We sell 1/10 scale electric cars and want a standard-size, waterproof RC steering servo under our own brand, made under contract.
It goes into new cars and is also sold as a spare, without a horn or mounting screws.

1. Volume is 200,000 a year. The aim is 4 US dollars each at our dock, lead included.
2. The chassis opening is 41 × 21 mm, with a notch 5 mm deep for the lead at the output end. Mounting is by four 4.5 mm holes on 49 × 10 mm, open toward the ends, within 55 mm overall. There is 30 mm of room below the mounting face and 19 mm above it.
3. The output takes our horns: 25-tooth standard spline, 5.9 mm across and 4.4 mm long, with a 2.0 mm pilot hole for the horn screw. Its axis lies on the centre line, 9.5 mm from the middle of the hole pattern.
4. Stall torque is 6 kg·cm (0.59 N·m) at 6 V. The shaft must also take the 29 N that this puts on the link of a 20 mm horn, and hold 1 kg at that link for as long as the driver asks.
5. Unloaded at 6 V, it turns 60° in 0.2 s or less.
6. Pulses of 1 to 2 ms give 45° each way. Wider pulses must reach at least 75° each way, and a shaft forced to its limit at full torque must not break anything.
7. Supply is 4.8 to 6.0 V from the receiver, at no more than 6 W in a stall. A jammed wheel must not burn it out.
8. The lead has three cores and is at least 200 mm long. Its plug fits three 0.64 mm square pins at 2.54 mm pitch. A tug must not reach the joints inside.
9. Protection is IP67, against puddles and mud, and it must also stand hosing down.
10. Mass is 45 g at most.
11. Our repair desk must be able to open it, change gears and close it again.

The designer's answer:

**What the steering asks of the shaft**

Torque and speed together fix the reduction. A brushed motor 15 mm across and 18 mm long gives 2.9 mN·m at stall, where it draws 1 A, and 15,900 rpm free, both on 6 V. I allow 0.96 for lead and bridge, 0.77 for a greased train and 0.01 N·m for the shaft seal. The torque then needs a ratio of at least (0.588 + 0.01) / (0.0029 × 0.96 × 0.77) = 279. Sixty degrees in 0.2 s is 50 rpm, so the ratio may not pass 15,900 / 50 = 318. I aim near the lower end, because speed is the easier sale to customers once the torque is there.

**Standing the motor up**

The body is 40 × 20 with 1.2 walls, which leaves 37.6 × 17.6 inside. An 18 mm motor can't lie across that. Lying lengthwise, it would need a right-angle first stage. So it stands at the end away from the output, pinion up, under a deck whose top is at 21.2. The gears run above the deck; the position sensor and the circuit board share the space below it, beside the motor.

**280 to 1 in a room 17.6 wide**

Three stages would need about 6.5:1 each. A last wheel of 52 teeth that fits the width has a module near 0.32, and would need a face of about 10 mm to match the strength of a 0.6 module with 5.5. The gear room is only about 12.6 high between deck and bearing, so I use four stages:

- 9:52, module 0.3
- 8:37, module 0.4
- 8:28, module 0.5
- 9:27, module 0.6

That makes 280.6:1. The last wheel is 17.04 across and clears the side walls by about 0.2.

In a straight row the centre distances add up to 38 mm, and with the end wheel and the motor the train would be 54 long. So it folds back. Gears 1 and 3 share a 1.5 pin at x = -1.3, and gear 2 turns on a 1.2 pin at x = -10.3. That second pin stands almost exactly over the motor pinion, so a hood on the deck spans the pinion and carries the pin. Gear 2 is shaped like a hat to pass over the hood.

**Plastic teeth, and which plastic where**

Cut metal gears would take knocks better, but the price aim rules out a set of them. Moulded gears it is, with only the motor pinion in brass, because it is tiny and pressed on a shaft. Each mesh pairs unlike materials: brass on nylon, nylon on acetal, acetal on glass-filled PBT, and that PBT on acetal.

The last mesh decides the sizes. At stall it carries 0.59 / 0.0081 = 73 N. Over 5.5 of face and a 0.6 module that is 22 MPa, and with a form factor near 1.9 about 42 MPa at the root; acetal yields at 68. With the notch it is 71, where acetal bears 87 as a peak. There is no clutch.

**A shaft that steers, senses and keeps water out**

The output gear, shaft and spline are one acetal moulding. A ball bearing 6 × 10 × 2.5 sits high, close to the horn. Below, the gear turns on a 5.0 boss of the deck. A second ball bearing would cost more than the boss, which costs nothing.

Square to the tooth's flank, the 73 N becomes 73 / cos 22.5° = 79 N. Taken about the middle of the boss, the link's 29 N acts 16.5 up, the tooth force 3.1 up and the bearing 10.6 up. The bearing carries (29 × 16.5 + 79 × 3.1) / 10.6 = 68 N. With the horn pointing the other way, the boss carries about 72 N, or 7.6 MPa over the 5 × 1.9 that the lead-ins leave. At the spline's root, 5.4 across with a 2.0 hole, stall torque gives about 20 MPa of shear.

A potentiometer reads the shaft directly, which is cheaper than a magnet and chip. Its blade floats in a slot of the gear and four small ribs take up the play, so side load goes to the boss and not to the sensor.

An O-ring of 1.2 cord sits above the bearing and keeps it dry. The gland leaves 0.95 between 7.8 and the 5.9 shaft, a squeeze of 0.25. The horn-screw hole is blind, with 1.4 of solid acetal under it, so no water passes down the middle.

**Stops at 90°**

A lug on the gear meets two braced ribs in the top cover. It touches between radii 5.3 and 7.2, so stall puts 590 / 6.25 = 94 N on a rib. That force acts 7.6 above the middle of the boss and puts 94 × 7.6 / 10.6 = 67 N on the bearing; with the tooth's share it comes to about 80 N. The controller stops at 85°. As only about half the wheel ever meshes, its weld line can fall in the idle half.

**Three mouldings and four screws**

The case is 30% glass-filled nylon. In aluminium its estimated 13 g would double and pass the mass limit. Welding would be cheaper to close, but the repair desk must get in. Four 2 × 30 screws from below clamp all three pieces.

The top cover carries both the flanges and the bearing, so the bearing's load reaches the chassis through one piece. The flanges are 2.5 thick.

Both seams use the same O-ring, 29.5 × 0.7, in a groove 0.55 deep. The groove follows an octagon inside the screws, so the screws need no seals. There is no room for a thicker cord beside the wheels.

**What moulding asks of the shapes**

At 200,000 a year the case pieces and the plastic gears are injection moulded, with 0.5 to 5° of draft on most walls, ribs and recesses; gear teeth, running bores, seats and seal grooves have none. The middle case needs one slide, for the lead's hole. Windows through the deck let the tool form the hood and the potentiometer's snap hooks without more slides. Gear gates sit in wells or a recess, off the running faces. Bores and seats are held to a few hundredths, and axes to a zone of 0.12. The pinion is turned, reamed and hobbed; the grommet is compression moulded, and the label die cut.

**Board, wires and lead**

The board is 20.7 × 17, parts down, held between four posts and four ribs with 0.2 of play so that it can't lift the bottom cover off its seal. An H-bridge drives the motor. After 3 s of stall the current drops to a third, and the heat from 6 W to about 0.7 W.

The lead is squeezed by a rubber grommet, whose inner flange bears on 22 mm² of wall when the lead is tugged. The wires inside lie in folds, so the board can be soldered outside the case. No wire crosses a moving joint.

**Building it, and opening it again**

1. The potentiometer snaps in and the motor, with its pinion, is glued in from below.
2. Gear 1 is tilted 17° to slip under the hood. Then come the pins, gear 2, the output gear and gear 3.
3. Bearing, back-up ring, O-ring, seam seal and top cover follow.
4. The servo is turned over for grommet, board, bottom cover and screws. Label and plug come last.

For repair, the four screws free both covers. Gear 3 sits under the edge of the bearing, so it lifts out together with the output gear.

**Check against the brief**

- Price: not costed; the 4 dollars need quotes. Plastic gears, a single ball bearing and the potentiometer serve it.
- Mounting: met. Body 40 × 20 in 41 × 21, open 4.5 holes on 49 × 10, 54 of 55 over the flanges, 26.5 of 30 below the mounting face and 16.7 of 19 above; the grommet stands 3.1 past the body, in the notch of 5.
- Spline and its place: met, with 25 teeth, 5.9 across, 4.4 long, hole 2.0, axis at 9.5.
- Stall torque: 0.0029 × 280.6 × 0.96 × 0.77 - 0.01 = 0.59 N·m. Met on paper with no margin, so to be tested. At 4.8 V expect about 0.47.
- 29 N at the link: 7.6 MPa on the boss is far below acetal's 68, and 20 MPa in the spline below 0.58 × 68 = 39 in shear, but the notches of its teeth are still to be worked out; wear of the boss to be tested. Holding 1 kg: this takes 0.196 N·m, a third of stall, and friction helps; motor temperature to be tested.
- Speed: 0.18 s at the motor's free speed, before friction and starting take their share; to be tested.
- Travel: the stops leave 90° each way, and the controller is set for 45° and 85°; to be tested with its program. Stops at full torque: the 94 N leaves out the rotor's momentum, so the strength of lug, ribs and teeth has to be calculated, then tested.
- Power: with 0.96 A in the motor and 0.01 A in the controller, 6 V gives 5.8 W at stall. The margin is thin, so to be tested; reversing draws 2 A for a moment. Jam protection: to be tested, as the control program has yet to run on a board. There is no fuse.
- Plug: met, with three sockets at 2.54 for 0.64 pins. Lead: about 225 mm against 200, met. Tug: to be tested; cores that slip must be bonded in.
- IP67 and hosing down: to be tested. The seam rings have only 0.15 of squeeze, least sure in the middle of the bottom cover, whose bow between the screws needs a sum before release.
- Mass: 40 g estimated against 45, met.
- Repair: met by the layout for the plastic gears, but missed for the brass pinion until the motor is held by screws instead of glue; whether it is still watertight after closing is to be tested.

Three weak spots come with cheap plastic gears and stay open. A hard knock on the horn can strip the last stages, so I must ask whether the cars have a servo saver; if not, those gears must be metal. Free play is an estimated 1.9°, or 0.7 mm at a 20 mm horn, which the buyer has yet to judge. And some first stages will run rough at these tolerances until the 0.12 zone of their axes is narrowed, so every servo gets a noise and current test.

design.py (build123d, millimetres) builds the pieces and their assembly, and ends with product, the parts list, where each made piece names the folder of its shop programs. Its other words: bodies: what moves as one, the first standing still; joins: how the copies of a body hold; joints: a tree, each at 0 in the pose drawn; stops: copies that meet at the end of a range; couples: gears, screws, belts and cables; cables: drawn only; order: each copy with the way it comes from, and how far; show: about six seconds of the product at work; yearly: how many are made in a year; spec: the ratings, loads, sizes and flows of such a product; turn: leaves its place by turning; drives: what moves each axis; tools: tool points with their payload; tolerances: datums, sizes and fits that matter, by piece. Part 1 of 2:

FILE: design.py
"""Standard-size waterproof steering servo, 6 kg cm, with four stages of plastic spur gears."""

import math
from collections import namedtuple

from build123d import *


# Case. Heights are from the base; the case is widest at the flanges' underside and at the upper seam.
CASE_L, CASE_W, CORNER_R = 40, 20, 1.5
SEAM_Z = 24.5
BASE_SEAM_Z, FLOOR, BASE_EDGE_R = 2.7, 1.3, 0.5  # bottom cover
DRAFT, RIB_DRAFT, COVER_DRAFT, PAD_DRAFT = 0.5, 1, 2, 5
LEAD_IN, PIN_CHAMFER, ROOT_R = 0.3, 0.15, 0.4  # at sockets and seats, at shaft ends, and in inside corners
BASE_INSET = (SEAM_Z - BASE_SEAM_Z) * math.tan(math.radians(DRAFT))

# Flanges: standard servo mount, four open holes of 4.5 on 49 x 10
FLANGE_L, FLANGE_W, FLANGE_T, FLANGE_Z, FLANGE_R = 54, 18.8, 2.5, 26.5, 1.2
MOUNT_X, MOUNT_Y, MOUNT_D, SLOT_W, PRONG_R = 49, 10, 4.5, 2.7, 0.3
SKIRT_R, FLANGE_EDGE_R, FLANGE_ROOT_R = 1.0, 0.2, 0.4

# Top face: chamfered shoulders, two pads with a groove between them, the cone and the label
LEDGE_Z, SHOULDER_CHAMFER = 36.3, 0.8
REAR_CREASE_X, REAR_SHOULDER_Z = -2, 32.5
FRONT_CREASE_X, FRONT_SHOULDER_Z = 16.6, 33.5
PAD_Z, PAD_W, PAD_R = 36.8, 16.7, 0.5
PAD_REAR_X, PAD_SLOPE, PAD_FRONT_X, PAD_BOW = -13.5, 49, 18.0, 0.5
GROOVE_X, GROOVE_W, BULGE_X, BULGE_R = -1.2, 1.1, -1.5, 2.0
CONE_FOOT_D, CONE_TOP_D, CONE_Z, CONE_EDGE_R, SHAFT_HOLE_D = 13.5, 9.4, 38.6, 0.4, 6.1
LABEL_X, LABEL_L, LABEL_W, LABEL_T, LABEL_R = -7.5, 9.8, 14.8, 0.15, 0.5
LABEL_MARGIN, LABEL_RECESS = 0.4, 0.2

# Walls, seam seals and case screws
WALL, SHOULDER_WALL, CEILING_Z = 1.2, 1.3, 35.3
DECK_Z, DECK_T = 21.2, 1.0
UNDER_DECK_Z = DECK_Z - DECK_T
CORNER_CUT = 4.45  # the rooms are octagons that pass inside the screws
OCTAGON_R = 3
ATTIC_L, ATTIC_W = 32.6, 14.9  # the room under the pads
SEAL_CORD, SEAL_LAND, SEAL_GROOVE_W, SEAL_GROOVE_H = 0.7, 0.4, 0.85, 0.55  # O-ring 29.5 x 0.7 in both seams: 21% of squeeze, 82% of fill
TONGUE_T, TONGUE_H, TONGUE_CHAMFER = 0.85, 0.9, 0.2
SIDE_GAP_L, CORNER_GAP_W, CORNER_GAP_L = 7.4, 3, 4.5  # the tongue is left out where a wheel would thin it
FRONT_GAP_X, FRONT_TONGUE_W = 5.9, 8.4  # and under the output wheel
SCREW_X, SCREW_Y = 35.2, 15.2
SCREW_D, SCREW_L, SCREW_THREAD_L, SCREW_PITCH, SCREW_HEAD_D, SCREW_HEAD_H, SCREW_HEAD_R = 2, 30, 8, 0.63, 3, 0.6, 0.3
SCREW_HOLE_D, SCREW_NECK_D, SCREW_SEAT_D, SCREW_SEAT_Z = 2.3, 2.2, 3.2, 0.8
SCREW_PILOT_D, SCREW_PILOT_LEAD, SCREW_TIP_ROOM = 1.6, 0.4, 0.8
RECESS_L, RECESS_W, RECESS_H = 1.9, 0.5, 0.7  # cross recess

# Gear train, 280.6:1. The wheel has the opposite shift to its pinion; shift, addenda and backlash are in modules.
# Tip lands are 0.25 modules or more, and the contact ratios 1.33, 1.28, 1.23 and 1.26.
# Root stresses at stall are pinion / wheel, with the notched value in brackets; the rated torque gives a third of them.
# Acetal yields at 68 MPa and bears 87 notched as a peak (VDI 2736); PBT-GF30 breaks at 130. Each mesh is an unlike pair.
Stage = namedtuple("Stage", "module pinion wheel shift angle pinion_addendum wheel_addendum backlash")
STAGE_1 = Stage(0.3, 9, 52, 0.5, 20, 0.8, 1.05, 0.2)  # brass on nylon, 2 N: 10 / 15 (18 / 22) MPa
STAGE_2 = Stage(0.4, 8, 37, 0.45, 22.5, 0.85, 1.05, 0.15)  # nylon on acetal, 9 N: 25 / 34 (46 / 53) MPa
STAGE_3 = Stage(0.5, 8, 28, 0.4, 22.5, 0.9, 0.95, 0.1)  # acetal on PBT-GF30, 30 N: 36 / 51 (65 / 79) MPa
STAGE_4 = Stage(0.6, 9, 27, 0.2, 22.5, 0.9, 0.9, 0.08)  # PBT-GF30 on acetal, 73 N: 41 / 42 (70 / 71) MPa
ROOT_CLEARANCE, ROOT_HEIGHT = 0.2, 0.45  # under the mate's tip, and of the full-round root, in modules
centres = lambda stage: stage.module * (stage.pinion + stage.wheel) / 2
ratio = lambda stage: stage.wheel / stage.pinion
OUTPUT_X = 9.5
CENTRE_X = OUTPUT_X - centres(STAGE_4)
OUTER_X = CENTRE_X - centres(STAGE_2)
MOTOR_X = CENTRE_X - centres(STAGE_1)
CENTRE_PIN_D, CENTRE_PIN_L, OUTER_PIN_D, OUTER_PIN_L, PIN_TOP_Z = 1.5, 18, 1.2, 10, 35.6
# Bores, sockets, journal, seal land and gland each come from one piece of steel, which is lapped at the mould's trial until they lie in their bands
BORE_BAND, SOCKET_BAND, SHAFT_BAND, SEAT_BAND = [-0.035, 0.035], [-0.01, 0.055], [-0.04, 0.04], [-0.05, 0.05]  # of diameters
AXIS_ZONE = 0.12  # in which each axis lies
PIN_BOSS_D, SOCKET_PLAY, BORE_PLAY = 3.6, 0.01, 0.05

# The stack. Gear 3 stands on gear 1, and no gear moves more than END_PLAY from its place.
# Two wheels close on each other by 0.2, and by 0.1 of rock (0.22 with gear 1), so all faces stay free.
END_PLAY, TIP_ROOM = 0.1, 0.25  # at each end of a stack, and round the teeth
DECK_GAP, WHEEL_GAP, FACE_GAP = 0.3, 0.45, 0.35  # under gear 1, above it, and between the other faces
GEAR_1_FACE, GEAR_2_FACE, GEAR_3_FACE, OUTPUT_FACE = 1.0, 1.5, 2.8, 5.5
GEAR_1_Z = DECK_Z + DECK_GAP
GEAR_2_Z = GEAR_1_Z + GEAR_1_FACE + WHEEL_GAP
GEAR_3_Z = OUTPUT_Z = GEAR_2_Z + GEAR_2_FACE + FACE_GAP
GEAR_1_H = GEAR_3_Z - GEAR_1_Z
GEAR_3_H = OUTPUT_FACE + FACE_GAP + GEAR_3_FACE
DRUM_H = OUTPUT_Z + OUTPUT_FACE - GEAR_2_Z
GEAR_2_H = DRUM_H + GEAR_3_FACE + 2 * FACE_GAP
GEAR_1_HUB_D, GEAR_1_HUB_H = 2.5, 0.2
DRUM_D, DRUM_WALL, DRUM_WEB, DRUM_HUB_H = 10.2, 1.0, 1.3, 5.0
GEAR_3_RIM_D, GEAR_3_WEB, GEAR_3_HUB_D = 10.2, 1.6, 4.2
GATE_WELL_D, GATE_WELL_H = 1.8, 0.35  # wells that hide the stubs of pin gates
GEAR_1_GATE_X, GEAR_2_GATE_X, OUTPUT_GATE_X = 3.2, 5.5, -5.1

# Output gear; the spline is the 25-tooth standard servo spline
OUTPUT_WEB, OUTPUT_RIM_D = 2.0, 11.4
HUB_D, HUB_H, HUB_SOCKET_H, HUB_PLAY, COLLAR_D = 8.0, 1.6, 2.6, 0.11, 6.5
LUG_T, LUG_R, LUG_Z = 3.0, 7.2, 33.3
STOP_T, STOP_R, STOP_Z, STOP_BRACE_L = 1.8, 5.3, 30.8, 3.7  # each stop takes 94 N at stall
SPLINE_D, SPLINE_TEETH, SPLINE_DEPTH, SPLINE_L, SPLINE_TOP_Z = 5.9, 25, 0.25, 4.4, 43.2
SPLINE_ROOT_W, SPLINE_FLANK, SPLINE_CHAMFER = 0.1, 42, 0.1
LAND_D = SPLINE_D  # under the O-ring; the bearing passes over it without touching
SEAT_PRESS, SHAFT_CORE_D, SHAFT_CORE_Z = 0.04, 1.7, 34.8
HORN_HOLE_D = 2.0
HORN_HOLE_L, HORN_R = 7, 20  # blind, so that no water passes; the usual horn's reach
TRAVEL = 90  # each way to the stops; pulses of 1 to 2 ms give 45
JOURNAL_D, JOURNAL_BORE_D, JOURNAL_RIB_L, JOURNAL_RIB_H = 5.0, 3.4, 17.2, 1.6
JOURNAL_Z = OUTPUT_Z - HUB_H + HUB_SOCKET_H - END_PLAY
# The key is a slot in which the potentiometer's blade floats; four ribs touch its flats, so that it turns without play.
# The journal stops the gear when the key has moved 0.04, which is less than the 0.08 that the blade can rock in its own bush.
KEY_Z, KEY_FLOAT, KEY_PLAY, KEY_RIB_Y, KEY_END_ROOM = 26.9, 0.2, 0.1, 0.8, 0.5
CRUSH_R, CRUSH = 0.3, 0.04  # ribs that yield by so much

# Open ball bearing MR106 under the cone, greased and inside the seal; above it an O-ring 5.6 x 1.2 with 20% of squeeze, as for a shaft that swings.
# The gland's floor is a PTFE back-up ring, snug on the shaft: it turns with the inner ring and clears the cage.
BEARING_BORE_D, BEARING_D, BEARING_W, BEARING_RING_D, BEARING_BOSS_D = 6, 10, 2.5, 6.9, 12.2
BEARING_CHAMFER, BEARING_CAGE_D, BEARING_CAGE_SINK = 0.1, 9, 0.1
BEARING_Z = GEAR_3_Z + GEAR_3_H + FACE_GAP
BEARING_BOSS_Z = BEARING_Z + BEARING_CHAMFER
GLAND_Z = BEARING_Z + BEARING_W
ORING_BORE_D, ORING_CORD, GLAND_D, GLAND_H, GLAND_LEAD = 5.6, 1.2, 7.8, 1.6, 0.55  # the mouth is 8.4 for a ring of 8.25 on the shaft
BACKUP_D, BACKUP_T = 7.7, 0.2

# Motor, its pinion, and the hood that spans the pinion and carries the outer pin
MOTOR_D, MOTOR_L, MOTOR_BOSS_D, MOTOR_BOSS_H, MOTOR_REAR_BOSS_H = 15, 18, 4.5, 1.0, 0.6
MOTOR_PLAY, PILOT_PLAY = 0.1, 0.02  # for the glue, and round the bosses that centre motor and potentiometer
MOTOR_SHAFT_D, MOTOR_SHAFT_L, MOTOR_EDGE_R = 1.5, 3.0, 0.7
MOTOR_TAG_Y, MOTOR_TAG_W, MOTOR_TAG_H, TAG_T = 5.6, 1.6, 0.7, 0.4
UNIT_PLAY = 0.04  # between the fixed and the moving part of a bought unit
PINION_L, PINION_BORE_D = 1.8, 1.48
HOOD_D, HOOD_CEILING_Z, HOOD_T = 6.7, 23.6, 1.0
WINDOW_X, WINDOW_L, WINDOW_W, WINDOW_DRAFT = MOTOR_X + 0.7, 2.95, 7.1, 3
TILT_ANGLE, TILT_SHIFT = 17, 2.4  # gear 1 is tilted in under the hood
CRADLE_H, CRADLE_W, RIB_T, TALL_RIB_T = 8, 9, 1.0, 1.2

# Potentiometer 5k with a two-flat shaft: centred by its boss, clocked by four crush ribs, and kept in by two snap hooks
POT_W, POT_H, POT_BOSS_D, POT_BOSS_H, POT_PLAY = 11, 5, 5, 1, 0.1
POT_SHAFT_D, POT_BLADE_T, POT_BLADE_L, POT_SHAFT_L, POT_ROTOR_D, POT_WALL = 3, 1.6, 3, 10.5, 8, 1
POT_TAG_Y, POT_TAG_PITCH, POT_TAG_W, POT_TAG_H = 4.5, 2.5, 1.2, 1.2
POT_SEAT_D, POT_SEAT_H, POT_FENCE_L, POT_FENCE_H, POT_RIB_PITCH = 7.2, 1.2, 9, 4.2, 7
HOOK_W, HOOK_T, HOOK_BARB, HOOK_LAND, HOOK_NOSE_L, HOOK_WINDOW_L = 3, 0.8, 0.4, 0.3, 1.2, 1.0  # 1.2% of strain as it opens
HOOK_ROOM = 0.2  # between the potentiometer's back and the barbs, so that they always snap over
POT_Z = UNDER_DECK_Z - POT_SEAT_H
POT_BACK_Z = POT_Z - POT_H
BARB_Z = POT_BACK_Z - HOOK_ROOM

# Control board, parts side down, and the holes for its wires
BOARD_X0, BOARD_X1, BOARD_W, BOARD_T, BOARD_CORNER, BOARD_Z = -2.3, 18.4, 17.0, 1.0, 5.4, 4.0
BOARD_RESTS_X, BOARD_POST_Y, BOARD_POST_W, BOARD_RIB_Y, BOARD_RIB_W = (-1.2, 11.5), 7.9, 1.1, 7.65, 1.55
BOARD_STOP_X, BOARD_STOP_Z, BOARD_POST_TIP = -3.1, 4.1, 0.3
BOARD_PLAY = 0.2  # under the ribs, so that the board never holds the bottom cover off its seal
WIRE_HOLE_D, WIRE_D, CORE_D, WIRE_BEND_R, CORE_BEND_R = 0.9, 0.8, 1.2, 2.5, 3.6
# The wires lie in folds above the board, long enough for it to hang 12 clear of the case while they are soldered
MOTOR_WIRE_X, MOTOR_WIRE_LOW_Z, MOTOR_WIRE_TOP_Z = -3.4, 1.75, 7.6
POT_WIRE_X, POT_WIRE_Z, POT_WIRE_PITCH = -2.2, 9.35, 0.85
FOLD_X, FOLD_TOP_Z, FOLD_FALL_X, FOLD_LEVEL_X = 4.0, 12.9, 9.5, 15  # of the lead
LEAD_PADS = [(13.5, y) for y in (-2.2, 0, 2.2)]  # ground, supply, signal
POT_PADS = [(x, -7.2) for x in (7.2, 5.1, 3.0)]  # 3.3 V, wiper, ground
MOTOR_PADS = [(4.4, y) for y in (-4.7, 4.7)]

# Grommet in the end wall, which squeezes it onto the three cores: by 22% of its wall in all
GROMMET_Z, GROMMET_W, GROMMET_H, GROMMET_SQUEEZE, GROMMET_BORE_D, GROMMET_SLIT = 9.4, 5.6, 3.2, 0.2, 1.05, 0.45
GROMMET_FLANGE_W, GROMMET_FLANGE_T, GROMMET_FLANGE_R = 6.2, 1.5, 0.8  # inside the case, where a tug on the lead seats it on 22 mm2
GROMMET_BARB, GROMMET_NOSE_L, GROMMET_NOSE_TAPER = 0.6, 3.2, 13
GROMMET_X = CASE_L / 2 - (SEAM_Z - GROMMET_Z) * math.tan(math.radians(DRAFT))
GROMMET_NECK_L = WALL + 2 * (GROMMET_Z - BASE_SEAM_Z) * math.tan(math.radians(DRAFT))

# Three-way servo plug, 2.54 pitch for 0.64 square pins, lying on its edge; and the run of the lead (x, y, z, twist)
PLUG_L, PLUG_W, PLUG_T, PLUG_PITCH = 14, 7.8, 2.6, 2.54
PLUG_AT, PLUG_HEADING = (26.8, 39.1), 37
PLUG_KEY, PLUG_WINDOW_L, PLUG_TONGUE_W = 0.4, 6, 1.0
CONTACT_W, CONTACT_L, CONTACT_X, CONTACT_MOUTH = 1.6, 11, 1, 0.7
LEAD_RUN = [(26.7, 1.5, 9.3, 35), (28.2, 5.3, 9.1, 75), (28.3, 10.9, 8.8, 90), (27.1, 22.5, 8.8, 90), (22.3, 34.2, 8.8, 90),
            (13.7, 41.8, 8.3, 90), (8.6, 43.7, 7.8, 90), (5.2, 43.2, 7.2, 90), (2.3, 40.7, 6.3, 90), (-1.5, 32.8, 4.3, 90),
            (-1.8, 28.8, 3.3, 90), (-0.5, 25.5, 2.7, 90), (3.8, 21.6, 2.0, 90), (15, 15.5, 1.9, 90), (24, 9.5, 1.9, 90),
            (29.5, 4.4, 1.9, 90), (32.6, 2.7, 1.9, 90), (35.6, 2.6, 1.9, 90), (42.6, 4.1, 1.9, 90), (50.4, 6.0, 1.9, 90),
            (53.3, 7.5, 1.9, 90), (56.1, 10.9, 1.9, 90), (62.5, 21.8, 1.9, 90), (67.2, 32.8, 1.9, 90), (69.9, 40.4, 1.9, 90),
            (70.0, 44.8, 1.9, 90), (67.3, 49.9, 1.9, 90), (62.6, 55.8, 1.9, 90), (58.2, 59.0, 2.2, 90), (54.1, 59.4, 2.6, 90),
            (48.9, 57.1, 3.2, 90), (43.6, 52.7, 3.8, 90)]

ON_BASE = (Align.CENTER, Align.CENTER, Align.MIN)
HANGING = (Align.CENTER, Align.CENTER, Align.MAX)


def up(z, x=0):
    """A sketch plane at height z that faces up."""
    return Plane((x, 0, z), x_dir=(1, 0, 0), z_dir=(0, 0, 1))


def down(z, x=0):
    """A sketch plane at height z that faces down."""
    return Plane((x, 0, z), x_dir=(1, 0, 0), z_dir=(0, 0, -1))


def slope(degrees):
    return math.tan(math.radians(degrees))


def polar(radius, angle):
    return radius * math.cos(angle), radius * math.sin(angle)


def outline(inset=0):
    """The case in plan."""
    with BuildSketch() as plan:
        RectangleRounded(CASE_L - 2 * inset, CASE_W - 2 * inset, CORNER_R - inset)
    return plan.sketch


def octagon(inset):
    """The case in plan with its corners cut off inside the screws: rooms, tongues and seals follow it."""
    with BuildSketch() as plan:
        Rectangle(CASE_L - 2 * inset, CASE_W - 2 * inset)
        chamfer(plan.vertices(), CORNER_CUT * math.sqrt(2) - inset * (2 - math.sqrt(2)))
        fillet(plan.vertices(), OCTAGON_R - inset)
    return plan.sketch


def drafted(plan, height, angle):
    """A level sketch raised along its normal; its sides lean in by the draft."""
    prisms = []
    for face in plan.faces():
        with BuildPart() as prism:
            extrude(face, amount=height)
            draft(prism.faces().filter_by(Axis.Z, reverse=True), Plane(face), angle)
        prisms.append(prism.part)
    return prisms


def level_edges(builder, z):
    return builder.edges().filter_by(Plane.XY).filter_by_position(Axis.Z, z - 0.01, z + 0.01)


def core_pin(d, depth, lead=LEAD_IN, taper=0):
    """A moulded hole with its lead-in, from z = 0 down."""
    with BuildPart() as pin:
        with BuildSketch(Plane.XZ):
            Polygon((0, 0), (0, -depth), (d / 2 - depth * slope(taper), -depth), (d / 2, -lead), (d / 2 + lead * slope(30), 0), align=None)
        revolve(axis=Axis.Z)
    return pin.part


def pinion_radius(stage):
    return stage.module * (stage.pinion / 2 + stage.shift + stage.pinion_addendum)


def wheel_radius(stage):
    return stage.module * (stage.wheel / 2 - stage.shift + stage.wheel_addendum)


def toothed(stage, teeth, shift, tip, mate_tip, phase):
    """An involute gear in plan with full-round roots; at phase 0 a tooth points to +x, at 0.5 a gap."""
    module, angle = stage.module, math.radians(stage.angle)
    involute = lambda a: math.tan(a) - a
    base, root = module * teeth / 2 * math.cos(angle), centres(stage) - mate_tip - ROOT_CLEARANCE * module
    half_gap = lambda r: (math.pi / 2 - 2 * shift * math.tan(angle) + stage.backlash / 2) / teeth - involute(angle) + involute(math.acos(base / r))
    foot, past = max(base, root + ROOT_HEIGHT * module), tip + 0.05 * module
    radii = [foot + (past - foot) * (k / 5) ** 1.5 for k in range(6)]
    left, right = ([polar(r, side * half_gap(r)) for r in radii] for side in (1, -1))
    with BuildSketch() as gap:
        with BuildLine():
            Spline(*left)
            ThreePointArc(left[0], (root, 0), right[0])
            Spline(*right)
            Polyline(right[-1], (past + module / 2, 0), left[-1])
        make_face()
    with BuildSketch() as plan:
        Circle(tip)
        with PolarLocations(0, teeth, start_angle=(0.5 + phase) * 360 / teeth):
            add(gap.sketch, mode=Mode.SUBTRACT)
    return plan.sketch


def pinion(stage, toward=0):
    """A pinion with a gap toward its wheel, which stands at that angle."""
    return toothed(stage, stage.pinion, stage.shift, pinion_radius(stage), wheel_radius(stage), phase=(0.5 + toward * stage.pinion / 360) % 1)


def wheel(stage, toward=180):
    """A wheel with a tooth toward its pinion, which stands at that angle."""
    return toothed(stage, stage.wheel, -stage.shift, wheel_radius(stage), pinion_radius(stage), phase=toward * stage.wheel / 360 % 1)


def shoulder_profile(drop=0):
    """The top cover from the side, without its pads."""
    with BuildSketch(Plane.XZ) as side:
        Polygon((-CASE_L / 2, 0), (CASE_L / 2, 0), (CASE_L / 2, FRONT_SHOULDER_Z - drop * 1.3), (FRONT_CREASE_X - drop * 0.35, LEDGE_Z - drop),
                (REAR_CREASE_X, LEDGE_Z - drop), (-CASE_L / 2, REAR_SHOULDER_Z - drop), align=None)
    return side.sketch


def pad_profile(top, rear_x, front_x):
    """The pads from the side, with the slope behind the label."""
    low = REAR_SHOULDER_Z - 2 * WALL
    with BuildSketch(Plane.XZ) as side:
        Polygon((rear_x - (top - low) / slope(PAD_SLOPE), low), (front_x, low), (front_x, top), (rear_x, top), align=None)
    return side.sketch


def make_top_cover():
    with BuildPart() as pads:
        rise = PAD_Z - (REAR_SHOULDER_Z - WALL)
        spread = rise * slope(PAD_DRAFT)
        half, front, rear = PAD_W / 2 + spread, PAD_FRONT_X + spread, -CASE_L / 2 + WALL
        with BuildSketch(up(PAD_Z - rise)) as plan:
            with BuildLine():
                Polyline((front, half), (rear, half), (rear, -half), (front, -half))
                ThreePointArc((front, -half), (front + PAD_BOW, 0), (front, half))
            make_face()
            fillet(plan.vertices(), PAD_R + spread)
        extrude(amount=rise, taper=PAD_DRAFT)
        extrude(pad_profile(PAD_Z, PAD_REAR_X, CASE_L / 2), amount=CASE_W, both=True, mode=Mode.INTERSECT)
        # the groove between the pads swings round the bulge over the centre pin
        with BuildSketch(up(LEDGE_Z)):
            with Locations((GROOVE_X, 0)):
                Rectangle(GROOVE_W, CASE_W, align=(Align.MIN, Align.CENTER))
            with Locations((BULGE_X, 0)):
                Circle(BULGE_R + GROOVE_W)
                Circle(BULGE_R, mode=Mode.SUBTRACT)
            with Locations((GROOVE_X, 0)):
                Rectangle(CASE_L, CASE_W, align=(Align.MAX, Align.CENTER), mode=Mode.SUBTRACT)
        extrude(amount=PAD_Z - LEDGE_Z, mode=Mode.SUBTRACT)
        with BuildSketch(down(PAD_Z, LABEL_X)):
            RectangleRounded(LABEL_L + 2 * LABEL_MARGIN, LABEL_W + 2 * LABEL_MARGIN, LABEL_R)
        extrude(amount=LABEL_RECESS, mode=Mode.SUBTRACT)

    with BuildPart() as flanges:
        with BuildSketch(up(FLANGE_Z)) as plan:
            RectangleRounded(FLANGE_L, FLANGE_W, FLANGE_R)
            with GridLocations(MOUNT_X, MOUNT_Y, 2, 2):
                Circle(MOUNT_D / 2, mode=Mode.SUBTRACT)
            with GridLocations(FLANGE_L, MOUNT_Y, 2, 2):
                Rectangle(FLANGE_L - MOUNT_X, SLOT_W, mode=Mode.SUBTRACT)
            fillet([v for v in plan.vertices() if abs(abs(abs(v.Y) - MOUNT_Y / 2) - SLOT_W / 2) < 0.01], PRONG_R)
        extrude(amount=FLANGE_T)
        draft(flanges.faces().filter_by(Axis.Z, reverse=True), up(FLANGE_Z), RIB_DRAFT)
        fillet(level_edges(flanges, FLANGE_Z + FLANGE_T), FLANGE_EDGE_R)

    with BuildPart() as room:  # for the gears
        add(drafted(up(SEAM_Z) * octagon(WALL), CEILING_Z - SEAM_Z, DRAFT))
        extrude(shoulder_profile(SHOULDER_WALL), amount=CASE_W, both=True, mode=Mode.INTERSECT)
        with BuildPart():
            with BuildSketch(up(REAR_SHOULDER_Z - 2 * WALL)) as plan:
                Rectangle(ATTIC_L, ATTIC_W)
                chamfer(plan.vertices(), 2 * WALL)
            extrude(amount=CEILING_Z - REAR_SHOULDER_Z + 2 * WALL, taper=COVER_DRAFT)
            extrude(pad_profile(CEILING_Z, PAD_REAR_X, CASE_L / 2), amount=CASE_W, both=True, mode=Mode.INTERSECT)

    with BuildPart() as cover:
        # body with chamfered shoulders
        add(drafted(up(FLANGE_Z) * outline(), PAD_Z - FLANGE_Z, COVER_DRAFT))
        extrude(shoulder_profile(), amount=CASE_W, both=True, mode=Mode.INTERSECT)
        tops = [f for f in cover.faces() if f.normal_at().Z > 0.5]
        chamfer([e for f in tops for e in f.edges() if abs(e.center().Y) > 1 or abs(e.center().X) > FRONT_CREASE_X + 1], SHOULDER_CHAMFER)
        add(pads.part)
        with Locations((OUTPUT_X, 0, PAD_Z)):
            Cone(CONE_FOOT_D / 2, CONE_TOP_D / 2, CONE_Z - PAD_Z, align=ON_BASE)
        fillet(level_edges(cover, CONE_Z), CONE_EDGE_R)
        # skirt down to the seam
        with BuildSketch(down(FLANGE_Z), mode=Mode.PRIVATE) as skirt:
            RectangleRounded(CASE_L, CASE_W, SKIRT_R)
        add(drafted(skirt.sketch, FLANGE_Z - SEAM_Z, DRAFT))
        add(flanges.part)
        # blends at the roots of the flanges
        root_x, root_z = CASE_L / 2 - FLANGE_T * slope(COVER_DRAFT), FLANGE_Z + FLANGE_T
        with BuildSketch(Plane.XZ):
            with Locations((0, root_z)):
                Rectangle(2 * (root_x + FLANGE_ROOT_R), FLANGE_ROOT_R, align=(Align.CENTER, Align.MIN))
            with Locations((0, root_z + FLANGE_ROOT_R)), GridLocations(2 * (root_x + FLANGE_ROOT_R) - FLANGE_ROOT_R * slope(COVER_DRAFT), 0, 2, 1):
                Circle(FLANGE_ROOT_R, mode=Mode.SUBTRACT)
        extrude(amount=CASE_W / 2 - CORNER_R, both=True)
        add(room.part, mode=Mode.SUBTRACT)
        # bosses for the pins and the bearing, tied by a rib
        for x, d, z in ((OUTER_X, PIN_BOSS_D, GEAR_2_Z + GEAR_2_H + END_PLAY), (CENTRE_X, PIN_BOSS_D, GEAR_3_Z + GEAR_3_H + END_PLAY), (OUTPUT_X, BEARING_BOSS_D, BEARING_BOSS_Z)):
            with BuildSketch(down(CEILING_Z, x)):
                Circle(d / 2)
            extrude(amount=CEILING_Z - z, taper=RIB_DRAFT)
        with BuildSketch(down(CEILING_Z, OUTER_X), mode=Mode.PRIVATE) as rib:
            Rectangle(OUTPUT_X - OUTER_X, RIB_T, align=(Align.MIN, Align.CENTER))
        add(drafted(rib.sketch, RIB_T, RIB_DRAFT))
        # the two stops that the output gear's lug meets, each with a brace behind it
        lean = (CEILING_Z - STOP_Z) * slope(RIB_DRAFT)
        with BuildSketch(down(CEILING_Z, OUTPUT_X - LUG_T / 2 + lean), mode=Mode.PRIVATE) as stops:
            Rectangle(STOP_T + 2 * lean, CASE_W - 2 * WALL + ROOT_R, align=(Align.MAX, Align.CENTER))
            Rectangle(STOP_BRACE_L + 2 * lean, 2 * (STOP_R + STOP_T + lean), align=(Align.MAX, Align.CENTER))
            Rectangle(2 * BEARING_D, 2 * (STOP_R - lean), mode=Mode.SUBTRACT)
        add(drafted(stops.sketch, CEILING_Z - STOP_Z, RIB_DRAFT))
        # bearing seat, O-ring gland, pin sockets and pilot holes
        with Locations(down(BEARING_BOSS_Z, OUTPUT_X)):
            add(core_pin(BEARING_D, GLAND_Z - BEARING_BOSS_Z), mode=Mode.SUBTRACT)
        with Locations(down(GLAND_Z, OUTPUT_X)):
            add(core_pin(GLAND_D, GLAND_H, lead=GLAND_LEAD), mode=Mode.SUBTRACT)
        with Locations(up(CONE_Z, OUTPUT_X)):
            Hole(SHAFT_HOLE_D / 2, CONE_Z - PAD_Z)
        for x, z, d in ((OUTER_X, GEAR_2_Z + GEAR_2_H + END_PLAY, OUTER_PIN_D), (CENTRE_X, GEAR_3_Z + GEAR_3_H + END_PLAY, CENTRE_PIN_D)):
            with Locations(down(z, x)):
                add(core_pin(d + SOCKET_PLAY, PIN_TOP_Z + 2 * END_PLAY - z), mode=Mode.SUBTRACT)
        with Locations(down(SEAM_Z)), GridLocations(SCREW_X, SCREW_Y, 2, 2):
            add(core_pin(SCREW_PILOT_D, SCREW_SEAT_Z + SCREW_L + SCREW_TIP_ROOM - SEAM_Z, lead=SCREW_PILOT_LEAD), mode=Mode.SUBTRACT)
    return cover.part


def hood_window():
    """The way under the hood for gear 1; it runs on through the deck, so that the core can form it."""
    with BuildPart() as window:
        with BuildSketch(up(UNDER_DECK_Z, WINDOW_X)):
            Rectangle(WINDOW_L, WINDOW_W, align=(Align.MIN, Align.CENTER))
        extrude(amount=HOOD_CEILING_Z - UNDER_DECK_Z, taper=WINDOW_DRAFT)
    return window.part


def pot_hooks():
    """The two snap hooks of the potentiometer, before their windows free the arms."""
    inner, barb, tip_z = POT_W / 2 + POT_PLAY, POT_W / 2 - HOOK_BARB, BARB_Z - HOOK_NOSE_L
    lean = slope(WINDOW_DRAFT + DRAFT)  # the arms follow their windows, whose steel shuts on the core
    with BuildPart() as hooks:
        with BuildSketch(Plane.XZ):
            Polygon((barb, UNDER_DECK_Z), (barb, BARB_Z - HOOK_LAND), (inner, tip_z), (inner + HOOK_T - HOOK_NOSE_L * lean, tip_z),
                    (inner + HOOK_T + (UNDER_DECK_Z - BARB_Z) * lean, UNDER_DECK_Z), align=None)
        extrude(amount=HOOK_W / 2, both=True)
        draft(hooks.faces().filter_by(Axis.Y), down(UNDER_DECK_Z), DRAFT)
        mirror(about=Plane.YZ)
    return Pos(OUTPUT_X, 0) * hooks.part


def hook_windows():
    """The ways through the deck for the steel that forms the barbs."""
    inner, height = POT_W / 2 + POT_PLAY, DECK_Z - BARB_Z
    with BuildPart() as windows:
        with BuildSketch(Plane.XZ):
            Polygon((inner - HOOK_WINDOW_L, BARB_Z), (inner, BARB_Z), (inner + height * slope(WINDOW_DRAFT), DECK_Z),
                    (inner - HOOK_WINDOW_L - height * slope(WINDOW_DRAFT), DECK_Z), align=None)
        extrude(amount=HOOK_W / 2 + POT_PLAY, both=True)
        draft(windows.faces().filter_by(Axis.Y), up(BARB_Z), -WINDOW_DRAFT)
        mirror(about=Plane.YZ)
    return Pos(OUTPUT_X, 0) * windows.part


def grommet_hole():
    with BuildPart() as hole:
        with BuildSketch(Plane.YZ.offset(GROMMET_X - GROMMET_NECK_L - ROOT_R)):
            with Locations((0, GROMMET_Z)):
                SlotOverall(GROMMET_W, GROMMET_H)
        extrude(amount=CASE_L)
    return hole.part


def make_middle_case():
    with BuildPart() as room:  # for motor, potentiometer and board
        add(drafted(up(BASE_SEAM_Z) * octagon(BASE_INSET + WALL), UNDER_DECK_Z - BASE_SEAM_Z, DRAFT))
        fillet(level_edges(room, UNDER_DECK_Z), ROOT_R)
    with BuildPart() as cradle:  # for the motor, with the boss of the centre pin
        with BuildSketch(down(UNDER_DECK_Z, MOTOR_X), mode=Mode.PRIVATE) as plan:
            Circle((MOTOR_D + MOTOR_PLAY) / 2 + TALL_RIB_T)
            Rectangle(MOTOR_D, CRADLE_W, align=(Align.MIN, Align.CENTER), mode=Mode.INTERSECT)
        add(drafted(plan.sketch, CRADLE_H, DRAFT))
        with BuildSketch(down(UNDER_DECK_Z, CENTRE_X)):
            Circle(PIN_BOSS_D / 2)
        extrude(amount=UNDER_DECK_Z - (PIN_TOP_Z - CENTRE_PIN_L - RIB_T), taper=DRAFT)
        with Locations(down(UNDER_DECK_Z, MOTOR_X)):
            Cone((MOTOR_D + MOTOR_PLAY) / 2, (MOTOR_D + MOTOR_PLAY) / 2 + MOTOR_L * slope(DRAFT), MOTOR_L, align=ON_BASE, mode=Mode.SUBTRACT)
    with BuildPart() as case:
        add(drafted(down(SEAM_Z) * outline(), SEAM_Z - BASE_SEAM_Z, DRAFT))
        add(room.part, mode=Mode.SUBTRACT)
        # groove for the upper seal, tongue and gear well
        extrude(down(SEAM_Z) * octagon(SEAL_LAND), amount=SEAL_GROOVE_H, mode=Mode.SUBTRACT)
        extrude(up(SEAM_Z - SEAL_GROOVE_H) * octagon(SEAL_LAND + SEAL_GROOVE_W), amount=SEAL_GROOVE_H + TONGUE_H)
        chamfer(case.faces().sort_by(Axis.Z)[-1].edges(), TONGUE_CHAMFER)
        add(drafted(down(SEAM_Z + TONGUE_H) * octagon(SEAL_LAND + SEAL_GROOVE_W + TONGUE_T), SEAM_Z + TONGUE_H - DECK_Z, DRAFT), mode=Mode.SUBTRACT)
        # the wheels of gears 1 and 2 are let into the tongue
        with BuildSketch(up(DECK_Z)):
            with Locations((CENTRE_X + TILT_SHIFT / 2, 0)):
                SlotCenterToCenter(TILT_SHIFT, 2 * (wheel_radius(STAGE_1) + TIP_ROOM))
            with Locations((OUTER_X, 0)):
                Circle(wheel_radius(STAGE_2) + TIP_ROOM)
        extrude(amount=SEAM_Z + TONGUE_H - DECK_Z, mode=Mode.SUBTRACT)
        with BuildSketch(up(SEAM_Z)):
            with Locations((CENTRE_X + TILT_SHIFT / 2, 0)):
                Rectangle(SIDE_GAP_L, CASE_W)
            with Locations((OUTER_X, 0)), PolarLocations(wheel_radius(STAGE_2), 2, start_angle=135, angular_range=180):
                Rectangle(CORNER_GAP_W, CORNER_GAP_L)
            with Locations((FRONT_GAP_X, 0)), GridLocations(0, FRONT_TONGUE_W + CASE_W / 2, 1, 2):
                Rectangle(CASE_L / 2, CASE_W / 2, align=(Align.MIN, Align.CENTER))
            with Locations((OUTPUT_X, 0)):
                Circle(wheel_radius(STAGE_4) + TIP_ROOM)
        extrude(amount=TONGUE_H, mode=Mode.SUBTRACT)
        # on the deck: journal of the output gear with its rib, thrust face of gear 1, hood with the outer pin's boss
        with BuildSketch(up(DECK_Z, OUTPUT_X)):
            Rectangle(RIB_T, JOURNAL_RIB_L)
        extrude(amount=JOURNAL_RIB_H, taper=RIB_DRAFT)
        with Locations(up(DECK_Z, OUTPUT_X)):
            Cylinder(JOURNAL_D / 2, JOURNAL_Z - DECK_Z, align=ON_BASE)
        chamfer(case.edges().group_by(Axis.Z)[-1], LEAD_IN)
        for x, d, z in ((CENTRE_X, PIN_BOSS_D, GEAR_1_Z - END_PLAY), (MOTOR_X, HOOD_D, HOOD_CEILING_Z + HOOD_T)):
            with BuildSketch(up(DECK_Z, x)):
                Circle(d / 2)
            extrude(amount=z - DECK_Z, taper=RIB_DRAFT)
        with BuildSketch(up(HOOD_CEILING_Z + HOOD_T, OUTER_X)):
            Circle(PIN_BOSS_D / 2)
        extrude(amount=GEAR_2_Z + DRUM_HUB_H - END_PLAY - HOOD_CEILING_Z - HOOD_T, taper=RIB_DRAFT)
        # under the deck: cradle of the motor; seat, fences, crush ribs and hooks of the potentiometer
        add(cradle.part)
        with BuildSketch(down(UNDER_DECK_Z, OUTPUT_X)):
            Circle(POT_SEAT_D / 2)
        extrude(amount=POT_SEAT_H, taper=RIB_DRAFT)
        with BuildSketch(down(UNDER_DECK_Z, OUTPUT_X), mode=Mode.PRIVATE) as fences:
            with GridLocations(0, POT_W + 2 * POT_PLAY + RIB_T, 1, 2):
                Rectangle(POT_FENCE_L, RIB_T)
        add(drafted(fences.sketch, POT_FENCE_H, RIB_DRAFT))
        with Locations(down(UNDER_DECK_Z, OUTPUT_X)), GridLocations(POT_RIB_PITCH, POT_W + 2 * (CRUSH_R - CRUSH), 2, 2):
            add(crush_rib(POT_FENCE_H - LEAD_IN))
        add(pot_hooks())
        add(hook_windows(), mode=Mode.SUBTRACT)
        # ribs on the side walls: four keep the board on its posts, and two stop it endwise
        for x, z in [(x, BOARD_Z + BOARD_T + BOARD_PLAY) for x in BOARD_RESTS_X] + [(BOARD_STOP_X, BOARD_STOP_Z)]:
            with BuildSketch(down(UNDER_DECK_Z, x), mode=Mode.PRIVATE) as ribs:
                with GridLocations(0, 2 * BOARD_RIB_Y + BOARD_RIB_W, 1, 2):
                    Rectangle(TALL_RIB_T, BOARD_RIB_W)
            add(drafted(ribs.sketch, UNDER_DECK_Z - z, DRAFT))
        # holes
        with Locations(down(UNDER_DECK_Z, MOTOR_X)):
            add(core_pin(MOTOR_BOSS_D + PILOT_PLAY, HOOD_CEILING_Z - UNDER_DECK_Z, taper=DRAFT), mode=Mode.SUBTRACT)
        add(hood_window(), mode=Mode.SUBTRACT)
        with Locations(down(UNDER_DECK_Z, OUTPUT_X)):
            add(core_pin(JOURNAL_BORE_D, JOURNAL_Z - UNDER_DECK_Z, taper=DRAFT), mode=Mode.SUBTRACT)
        with Locations(down(POT_Z, OUTPUT_X)):
            add(core_pin(POT_BOSS_D + PILOT_PLAY, POT_SEAT_H), mode=Mode.SUBTRACT)
        for x, z, d, length in ((CENTRE_X, GEAR_1_Z - END_PLAY, CENTRE_PIN_D, CENTRE_PIN_L), (OUTER_X, GEAR_2_Z + DRUM_HUB_H - END_PLAY, OUTER_PIN_D, OUTER_PIN_L)):
            with Locations(up(z, x)):
                add(core_pin(d + SOCKET_PLAY, z - (PIN_TOP_Z - length)), mode=Mode.SUBTRACT)
        for plane in (down(SEAM_Z), up(BASE_SEAM_Z)):
            with BuildSketch(plane):
                with GridLocations(SCREW_X, SCREW_Y, 2, 2):
                    Circle(SCREW_HOLE_D / 2)
            extrude(amount=(SEAM_Z - BASE_SEAM_Z) / 2, taper=DRAFT, mode=Mode.SUBTRACT)
        add(grommet_hole(), mode=Mode.SUBTRACT)
    return case.part


def make_bottom_cover():
    groove = BASE_INSET + SEAL_LAND
    with BuildPart() as cover:
        add(drafted(down(BASE_SEAM_Z) * outline(BASE_INSET), BASE_SEAM_Z, RIB_DRAFT))
        fillet(cover.edges().group_by(Axis.Z)[0], BASE_EDGE_R)
        # seal groove, tongue and tray
        extrude(down(BASE_SEAM_Z) * octagon(groove), amount=SEAL_GROOVE_H, mode=Mode.SUBTRACT)
        extrude(up(BASE_SEAM_Z - SEAL_GROOVE_H) * octagon(groove + SEAL_GROOVE_W), amount=SEAL_GROOVE_H + TONGUE_H)
        chamfer(cover.faces().sort_by(Axis.Z)[-1].edges(), TONGUE_CHAMFER)
        add(drafted(down(BASE_SEAM_Z + TONGUE_H) * octagon(groove + SEAL_GROOVE_W + TONGUE_T), BASE_SEAM_Z + TONGUE_H - FLOOR, RIB_DRAFT), mode=Mode.SUBTRACT)
        fillet(level_edges(cover, FLOOR), ROOT_R)
        with Locations(up(BASE_SEAM_Z, MOTOR_X - RIB_T)):  # the tongue ends beside the motor
            Box(MOTOR_D, CASE_W, TONGUE_H, align=(Align.MAX, Align.CENTER, Align.MIN), mode=Mode.SUBTRACT)
        with Locations(up(FLOOR + ROOT_R, MOTOR_X)):  # the motor's end dips into the tray
            Cylinder(MOTOR_D / 2 + MOTOR_PLAY, BASE_SEAM_Z, align=ON_BASE, mode=Mode.SUBTRACT)
        # four posts under the ribs of the middle case; the folded wires press the board on them
        for x in BOARD_RESTS_X:
            with BuildSketch(up(FLOOR, x)):
                with GridLocations(0, 2 * BOARD_POST_Y, 1, 2):
                    Rectangle(TALL_RIB_T, BOARD_POST_W)
            extrude(amount=BOARD_Z - FLOOR, taper=RIB_DRAFT)
        chamfer(cover.edges().group_by(Axis.Z)[-1], BOARD_POST_TIP)
        with Locations(down(0)), GridLocations(SCREW_X, SCREW_Y, 2, 2):
            CounterBoreHole(SCREW_NECK_D / 2, SCREW_SEAT_D / 2, SCREW_SEAT_Z, BASE_SEAM_Z)
    return cover.part


def make_label():
    with BuildPart() as label:
        with BuildSketch():
            RectangleRounded(LABEL_L, LABEL_W, LABEL_R)
        extrude(amount=LABEL_T)
    return label.part


def bladed(d, across):
    """The section of the potentiometer's blade: round, with a flat toward +x and one toward -x."""
    with BuildSketch() as plan:
        Circle(d / 2)
        Rectangle(across, 2 * d, mode=Mode.INTERSECT)
    return plan.sketch


def gate_well(x):
    """A dimple in a gear's underside, in which the stub of its gate stays below the face."""
    with BuildPart() as well:
        with BuildSketch(up(0, x)):
            Circle(GATE_WELL_D / 2)
        extrude(amount=GATE_WELL_H, taper=30)
    return well.part


def crush_rib(length):
    """A round rib that stands on z = 0 and runs out in a lead-in."""
    with BuildPart() as rib:
        with BuildSketch(Plane.XZ):
            Polygon((0, 0), (CRUSH_R, 0), (CRUSH_R, length - 2 * LEAD_IN), (CRUSH_R / 2, length), (0, length), align=None)
        revolve(axis=Axis.Z)
    return rib.part


def make_output_gear():
    """z = 0 is the underside of the teeth."""
    collar_z, spline_z, top = BEARING_Z - OUTPUT_Z, SPLINE_TOP_Z - SPLINE_L - OUTPUT_Z, SPLINE_TOP_Z - OUTPUT_Z
    with BuildSketch() as spline:
        Circle(SPLINE_D / 2)
        with PolarLocations(SPLINE_D / 2 - SPLINE_DEPTH, SPLINE_TEETH, start_angle=180 / SPLINE_TEETH):
            root, mouth = SPLINE_ROOT_W / 2, SPLINE_ROOT_W / 2 + 2 * SPLINE_DEPTH * slope(SPLINE_FLANK)
            Polygon((0, -root), (2 * SPLINE_DEPTH, -mouth), (2 * SPLINE_DEPTH, mouth), (0, root), align=None, mode=Mode.SUBTRACT)
    with BuildPart() as gear:
        # wheel, cored out from above
        extrude(wheel(STAGE_4), amount=OUTPUT_FACE)
        with BuildSketch(down(OUTPUT_FACE)):
            Circle(OUTPUT_RIM_D / 2)
        extrude(amount=OUTPUT_FACE - OUTPUT_WEB, taper=PAD_DRAFT, mode=Mode.SUBTRACT)
        fillet(level_edges(gear, OUTPUT_WEB), ROOT_R)
        # hub, collar, press seat of the bearing with its lead-in, and the O-ring's land
        with BuildSketch(Plane.XZ):
            foot_r, seat_r = COLLAR_D / 2 + (collar_z - OUTPUT_WEB) * slope(DRAFT), (BEARING_BORE_D + SEAT_PRESS) / 2
            Polygon((0, -HUB_H), (HUB_D / 2 - HUB_H * slope(COVER_DRAFT), -HUB_H), (HUB_D / 2, 0), (HUB_D / 2, OUTPUT_WEB), (foot_r, OUTPUT_WEB + ROOT_R),
                    (COLLAR_D / 2, collar_z), (seat_r, collar_z), (seat_r, collar_z + BEARING_W - LEAD_IN), (LAND_D / 2, collar_z + BEARING_W),
                    (LAND_D / 2, spline_z - LEAD_IN), (SPLINE_D / 2 - SPLINE_CHAMFER, spline_z), (0, spline_z), align=None)
        revolve(axis=Axis.Z)
        # stop lug
        lean = (STOP_Z - OUTPUT_Z - OUTPUT_WEB) * slope(RIB_DRAFT)
        with BuildSketch(up(OUTPUT_WEB)):
            Rectangle(LUG_R, LUG_T + 2 * lean, align=(Align.MIN, Align.CENTER))
        extrude(amount=LUG_Z - OUTPUT_Z - OUTPUT_WEB, taper=RIB_DRAFT)
        # spline with a broken end, and the pilot hole of the horn's screw
        with BuildPart():
            add(drafted(up(spline_z - LEAD_IN) * spline.sketch, SPLINE_L + LEAD_IN, DRAFT))
            with BuildSketch(Plane.XZ):
                inner, outer = SPLINE_D / 2 - SPLINE_CHAMFER, SPLINE_D / 2 + SPLINE_CHAMFER
                Polygon((inner, top), (outer, top - 2 * SPLINE_CHAMFER), (outer, top), align=None)
            revolve(axis=Axis.Z, mode=Mode.SUBTRACT)
        with Locations(up(top)):
            add(core_pin(HORN_HOLE_D, HORN_HOLE_L, lead=SPLINE_CHAMFER, taper=DRAFT), mode=Mode.SUBTRACT)
        # from below: bore for the journal, room round the potentiometer's shaft, key slot with its ribs, a core, and the gate's well
        bore_z, key_z, key_top = HUB_SOCKET_H - HUB_H, KEY_Z - OUTPUT_Z, POT_Z + POT_SHAFT_L + KEY_END_ROOM - OUTPUT_Z
        with Locations(down(-HUB_H)):
            add(core_pin(JOURNAL_D + HUB_PLAY, HUB_SOCKET_H), mode=Mode.SUBTRACT)
        with Locations(down(bore_z)):
            add(core_pin(POT_SHAFT_D + 2 * (KEY_FLOAT + KEY_PLAY), key_z - bore_z), mode=Mode.SUBTRACT)
        extrude(up(key_z) * bladed(POT_SHAFT_D + 2 * KEY_FLOAT, POT_BLADE_T + 2 * KEY_PLAY), amount=key_top - key_z, mode=Mode.SUBTRACT)
        with Locations(down(key_top)), GridLocations(POT_BLADE_T + 2 * (CRUSH_R - CRUSH), 2 * KEY_RIB_Y, 2, 2):
            add(crush_rib(key_top - key_z))
        with BuildSketch(up(key_top)):
            Circle(SHAFT_CORE_D / 2)
        extrude(amount=SHAFT_CORE_Z - OUTPUT_Z - key_top, taper=RIB_DRAFT, mode=Mode.SUBTRACT)
        add(gate_well(OUTPUT_GATE_X), mode=Mode.SUBTRACT)
    return gear.part


def gear_bore(pin_d, low, high):
    """The running bore of a compound gear, with a lead-in at each end."""
    r, lead = (pin_d + BORE_PLAY) / 2, LEAD_IN * slope(30)
    with BuildPart() as bore:
        with BuildSketch(Plane.XZ):
            Polygon((0, low), (r + lead, low), (r, low + LEAD_IN), (r, high - LEAD_IN), (r + lead, high), (0, high), align=None)
        revolve(axis=Axis.Z)
    return bore.part


def make_gear_1():
    with BuildPart() as gear:
        extrude(wheel(STAGE_1), amount=GEAR_1_FACE)
        extrude(up(GEAR_1_FACE) * pinion(STAGE_2, toward=180), amount=GEAR_1_H - GEAR_1_FACE - GEAR_1_HUB_H)
        with Locations(up(GEAR_1_H)):  # thrust face for gear 3
            Cylinder(GEAR_1_HUB_D / 2, GEAR_1_HUB_H, align=HANGING)
        add(gear_bore(CENTRE_PIN_D, 0, GEAR_1_H), mode=Mode.SUBTRACT)
        add(gate_well(GEAR_1_GATE_X), mode=Mode.SUBTRACT)
    return gear.part


def make_gear_2():  # shaped like a hat, to pass over the hood
    with BuildPart() as gear:
        extrude(wheel(STAGE_2, toward=0), amount=GEAR_2_FACE)
        with BuildSketch():
            Circle(DRUM_D / 2)
        extrude(amount=DRUM_H, taper=RIB_DRAFT)
        with BuildSketch():
            Circle(DRUM_D / 2 - DRUM_WALL)
        extrude(amount=DRUM_H - DRUM_WEB, taper=RIB_DRAFT, mode=Mode.SUBTRACT)
        with BuildSketch(down(DRUM_H - DRUM_WEB)):
            Circle(PIN_BOSS_D / 2)
        extrude(amount=DRUM_H - DRUM_WEB - DRUM_HUB_H, taper=RIB_DRAFT)
        fillet(level_edges(gear, DRUM_H - DRUM_WEB), ROOT_R)
        extrude(up(DRUM_H) * pinion(STAGE_3), amount=GEAR_2_H - DRUM_H)
        add(gear_bore(OUTER_PIN_D, DRUM_HUB_H, GEAR_2_H), mode=Mode.SUBTRACT)
        add(gate_well(GEAR_2_GATE_X), mode=Mode.SUBTRACT)
    return gear.part

def make_gear_3():  # wheel on top, pinion down
    wheel_z, tip = GEAR_3_H - GEAR_3_FACE, pinion_radius(STAGE_4)
    with BuildPart() as gear:
        extrude(pinion(STAGE_4), amount=wheel_z)
        with BuildSketch(Plane.XZ):  # the teeth slide into mesh
            Polygon((tip - 2 * LEAD_IN, 0), (tip + LEAD_IN, 0), (tip + LEAD_IN, 1.5 * LEAD_IN), align=None)
        revolve(axis=Axis.Z, mode=Mode.SUBTRACT)
        extrude(up(wheel_z) * wheel(STAGE_3), amount=GEAR_3_FACE)
        with BuildSketch(down(GEAR_3_H)):
            Circle(GEAR_3_RIM_D / 2)
        extrude(amount=GEAR_3_FACE - GEAR_3_WEB, taper=PAD_DRAFT, mode=Mode.SUBTRACT)
        with BuildSketch(up(wheel_z + GEAR_3_WEB)):
            Circle(GEAR_3_HUB_D / 2)
        extrude(amount=GEAR_3_FACE - GEAR_3_WEB, taper=PAD_DRAFT)
        fillet(level_edges(gear, wheel_z + GEAR_3_WEB), ROOT_R)
        add(gear_bore(CENTRE_PIN_D, 0, GEAR_3_H), mode=Mode.SUBTRACT)
    return gear.part


def make_motor_pinion():
    with BuildPart() as gear:
        extrude(pinion(STAGE_1, toward=180 / STAGE_1.pinion), amount=PINION_L)
        Cylinder(PINION_BORE_D / 2, PINION_L, align=ON_BASE, mode=Mode.SUBTRACT)
        Cone(PINION_BORE_D / 2 + PIN_CHAMFER, PINION_BORE_D / 2, PIN_CHAMFER, align=ON_BASE, mode=Mode.SUBTRACT)
    return gear.part


def make_grommet():  # along z, with z = 0 at the outside of the wall
    grown = lambda by: (GROMMET_W + 2 * by, GROMMET_H + 2 * by)
    with BuildPart() as grommet:
        with BuildSketch():
            SlotOverall(*grown(GROMMET_BARB))
        extrude(amount=GROMMET_NOSE_L, taper=GROMMET_NOSE_TAPER)
        with BuildSketch(down(0)):
            SlotOverall(*grown(GROMMET_SQUEEZE))
        extrude(amount=GROMMET_NECK_L)
        with BuildSketch(down(-GROMMET_NECK_L)):
            RectangleRounded(GROMMET_FLANGE_W, GROMMET_FLANGE_W, GROMMET_FLANGE_R)
        extrude(amount=GROMMET_FLANGE_T)
        with BuildSketch():
            with GridLocations(CORE_D, 0, 3, 1):
                Circle(GROMMET_BORE_D / 2)
            Rectangle(2 * CORE_D, GROMMET_SLIT)  # for the webs between the cores
        extrude(amount=CASE_W, both=True, mode=Mode.SUBTRACT)
    return grommet.part


def make_board():  # x and y as in the case, but for the board lying parts side up
    with BuildPart() as board:
        with BuildSketch() as plan:
            with Locations((BOARD_X0, 0)):
                Rectangle(BOARD_X1 - BOARD_X0, BOARD_W, align=(Align.MIN, Align.CENTER))
            chamfer(plan.vertices().group_by(Axis.X)[-1], BOARD_CORNER)
            with Locations([(x, -y) for x, y in LEAD_PADS + POT_PADS + MOTOR_PADS]):
                Circle(WIRE_HOLE_D / 2, mode=Mode.SUBTRACT)
        extrude(amount=BOARD_T)
    return board.part


def make_motor():  # z = 0 is the can's front
    with BuildPart() as motor:
        Cylinder(MOTOR_D / 2, MOTOR_L, align=HANGING)
        fillet(motor.edges().group_by(Axis.Z)[-1], MOTOR_EDGE_R)
        chamfer(motor.edges().group_by(Axis.Z)[0], LEAD_IN)
        Cylinder(MOTOR_BOSS_D / 2, MOTOR_BOSS_H, align=ON_BASE)
        with Locations(down(-MOTOR_L)):
            Cylinder(MOTOR_BOSS_D / 2, MOTOR_REAR_BOSS_H, align=ON_BASE)
        chamfer(motor.edges().group_by(Axis.Z)[-1] + motor.edges().group_by(Axis.Z)[0], PIN_CHAMFER)
        with Locations(down(-MOTOR_L)), GridLocations(0, 2 * MOTOR_TAG_Y, 1, 2):
            Box(MOTOR_TAG_W, TAG_T, MOTOR_TAG_H, align=ON_BASE)
        with Locations(up(MOTOR_BOSS_H)):
            Hole((MOTOR_SHAFT_D + UNIT_PLAY) / 2, MOTOR_L + MOTOR_BOSS_H + UNIT_PLAY)
    return motor.part


def make_motor_shaft():
    with BuildPart() as shaft:
        with Locations(up(-MOTOR_L)):
            Cylinder(MOTOR_SHAFT_D / 2, MOTOR_L + MOTOR_SHAFT_L, align=ON_BASE)
        chamfer(shaft.edges().filter_by(GeomType.CIRCLE), PIN_CHAMFER)
    return shaft.part


def make_potentiometer():  # z = 0 is its front
    with BuildPart() as pot:
        with BuildSketch(down(0)):
            RectangleRounded(POT_W, POT_W, POT_WALL)
        extrude(amount=POT_H)
        chamfer(pot.edges().group_by(Axis.Z)[-1], LEAD_IN)
        Cylinder(POT_BOSS_D / 2, POT_BOSS_H, align=ON_BASE)
        chamfer(pot.edges().group_by(Axis.Z)[-1], PIN_CHAMFER)
        with Locations((0, POT_TAG_Y, -POT_H)), GridLocations(POT_TAG_PITCH, 0, 3, 1):
            Box(POT_TAG_W, TAG_T, POT_TAG_H, align=HANGING)
        with Locations(up(POT_BOSS_H)):
            Hole((POT_SHAFT_D + UNIT_PLAY) / 2, POT_BOSS_H + POT_H - POT_WALL + UNIT_PLAY)
        with Locations(up(-POT_H / 2)):
            Cylinder(POT_ROTOR_D / 2 + TIP_ROOM, POT_WALL + 2 * UNIT_PLAY, mode=Mode.SUBTRACT)
    return pot.part


def make_potentiometer_shaft():
    flat_z = POT_SHAFT_L - POT_BLADE_L
    with BuildPart() as shaft:
        with Locations(up(POT_WALL - POT_H)):
            Cylinder(POT_SHAFT_D / 2, flat_z + POT_H - POT_WALL, align=ON_BASE)
        with Locations(up(-POT_H / 2)):
            Cylinder(POT_ROTOR_D / 2, POT_WALL)
        extrude(up(flat_z) * bladed(POT_SHAFT_D, POT_BLADE_T), amount=POT_BLADE_L)
        chamfer(shaft.edges().group_by(Axis.Z)[-1], LEAD_IN)
    return shaft.part


def make_pin(d, length):
    with BuildPart() as pin:
        Cylinder(d / 2, length, align=HANGING)
        chamfer(pin.edges().filter_by(GeomType.CIRCLE), PIN_CHAMFER)
    return pin.part


def make_bearing_inner():
    with BuildPart() as ring:
        Cylinder(BEARING_RING_D / 2, BEARING_W, align=ON_BASE)
        Cylinder(BEARING_BORE_D / 2, BEARING_W, align=ON_BASE, mode=Mode.SUBTRACT)
    return ring.part


def make_bearing_outer():  # with its balls and cage
    with BuildPart() as ring:
        Cylinder(BEARING_D / 2, BEARING_W, align=ON_BASE)
        chamfer(ring.edges().filter_by(GeomType.CIRCLE), BEARING_CHAMFER)
        Cylinder((BEARING_RING_D + UNIT_PLAY) / 2, BEARING_W, align=ON_BASE, mode=Mode.SUBTRACT)
        with Locations(up(0), down(BEARING_W)):
            Cylinder(BEARING_CAGE_D / 2, BEARING_CAGE_SINK, align=ON_BASE, mode=Mode.SUBTRACT)
    return ring.part


def make_shaft_ring():
    with BuildPart() as ring:
        Torus((ORING_BORE_D + ORING_CORD) / 2, ORING_CORD / 2)
    return ring.part


def make_backup_ring():
    with BuildPart() as ring:
        Cylinder(BACKUP_D / 2, BACKUP_T, align=ON_BASE)
        Cylinder(LAND_D / 2, BACKUP_T, align=ON_BASE, mode=Mode.SUBTRACT)
    return ring.part


def make_seam_seal(inset):  # a round O-ring, stretched by 3 to 4% onto the inner wall of its groove, which keeps it there
    path = octagon(inset + SEAL_LAND + SEAL_GROOVE_W - SEAL_CORD / 2).wire()
    with BuildPart() as seal:
        with BuildSketch(Plane(path @ 0, x_dir=(0, 0, 1), z_dir=path % 0)):
            Circle(SEAL_CORD / 2)
        sweep(path=path)
    return seal.part


def make_upper_seam_seal():
    return make_seam_seal(0)


def make_lower_seam_seal():
    return make_seam_seal(BASE_INSET)


def make_case_screw():  # thread-forming, cross recess; the shank points to -z
    with BuildPart() as screw:
        Cylinder(SCREW_HEAD_D / 2, SCREW_HEAD_H, align=ON_BASE)
        fillet(screw.edges().group_by(Axis.Z)[-1], SCREW_HEAD_R)
        Cylinder(SCREW_D / 2, SCREW_L, align=HANGING)
        chamfer(screw.edges().group_by(Axis.Z)[0], LEAD_IN)
        with BuildSketch(down(SCREW_HEAD_H)):
            Rectangle(RECESS_L, RECESS_W)
            Rectangle(RECESS_W, RECESS_L)
        extrude(amount=RECESS_H, taper=10, mode=Mode.SUBTRACT)
    return screw.part
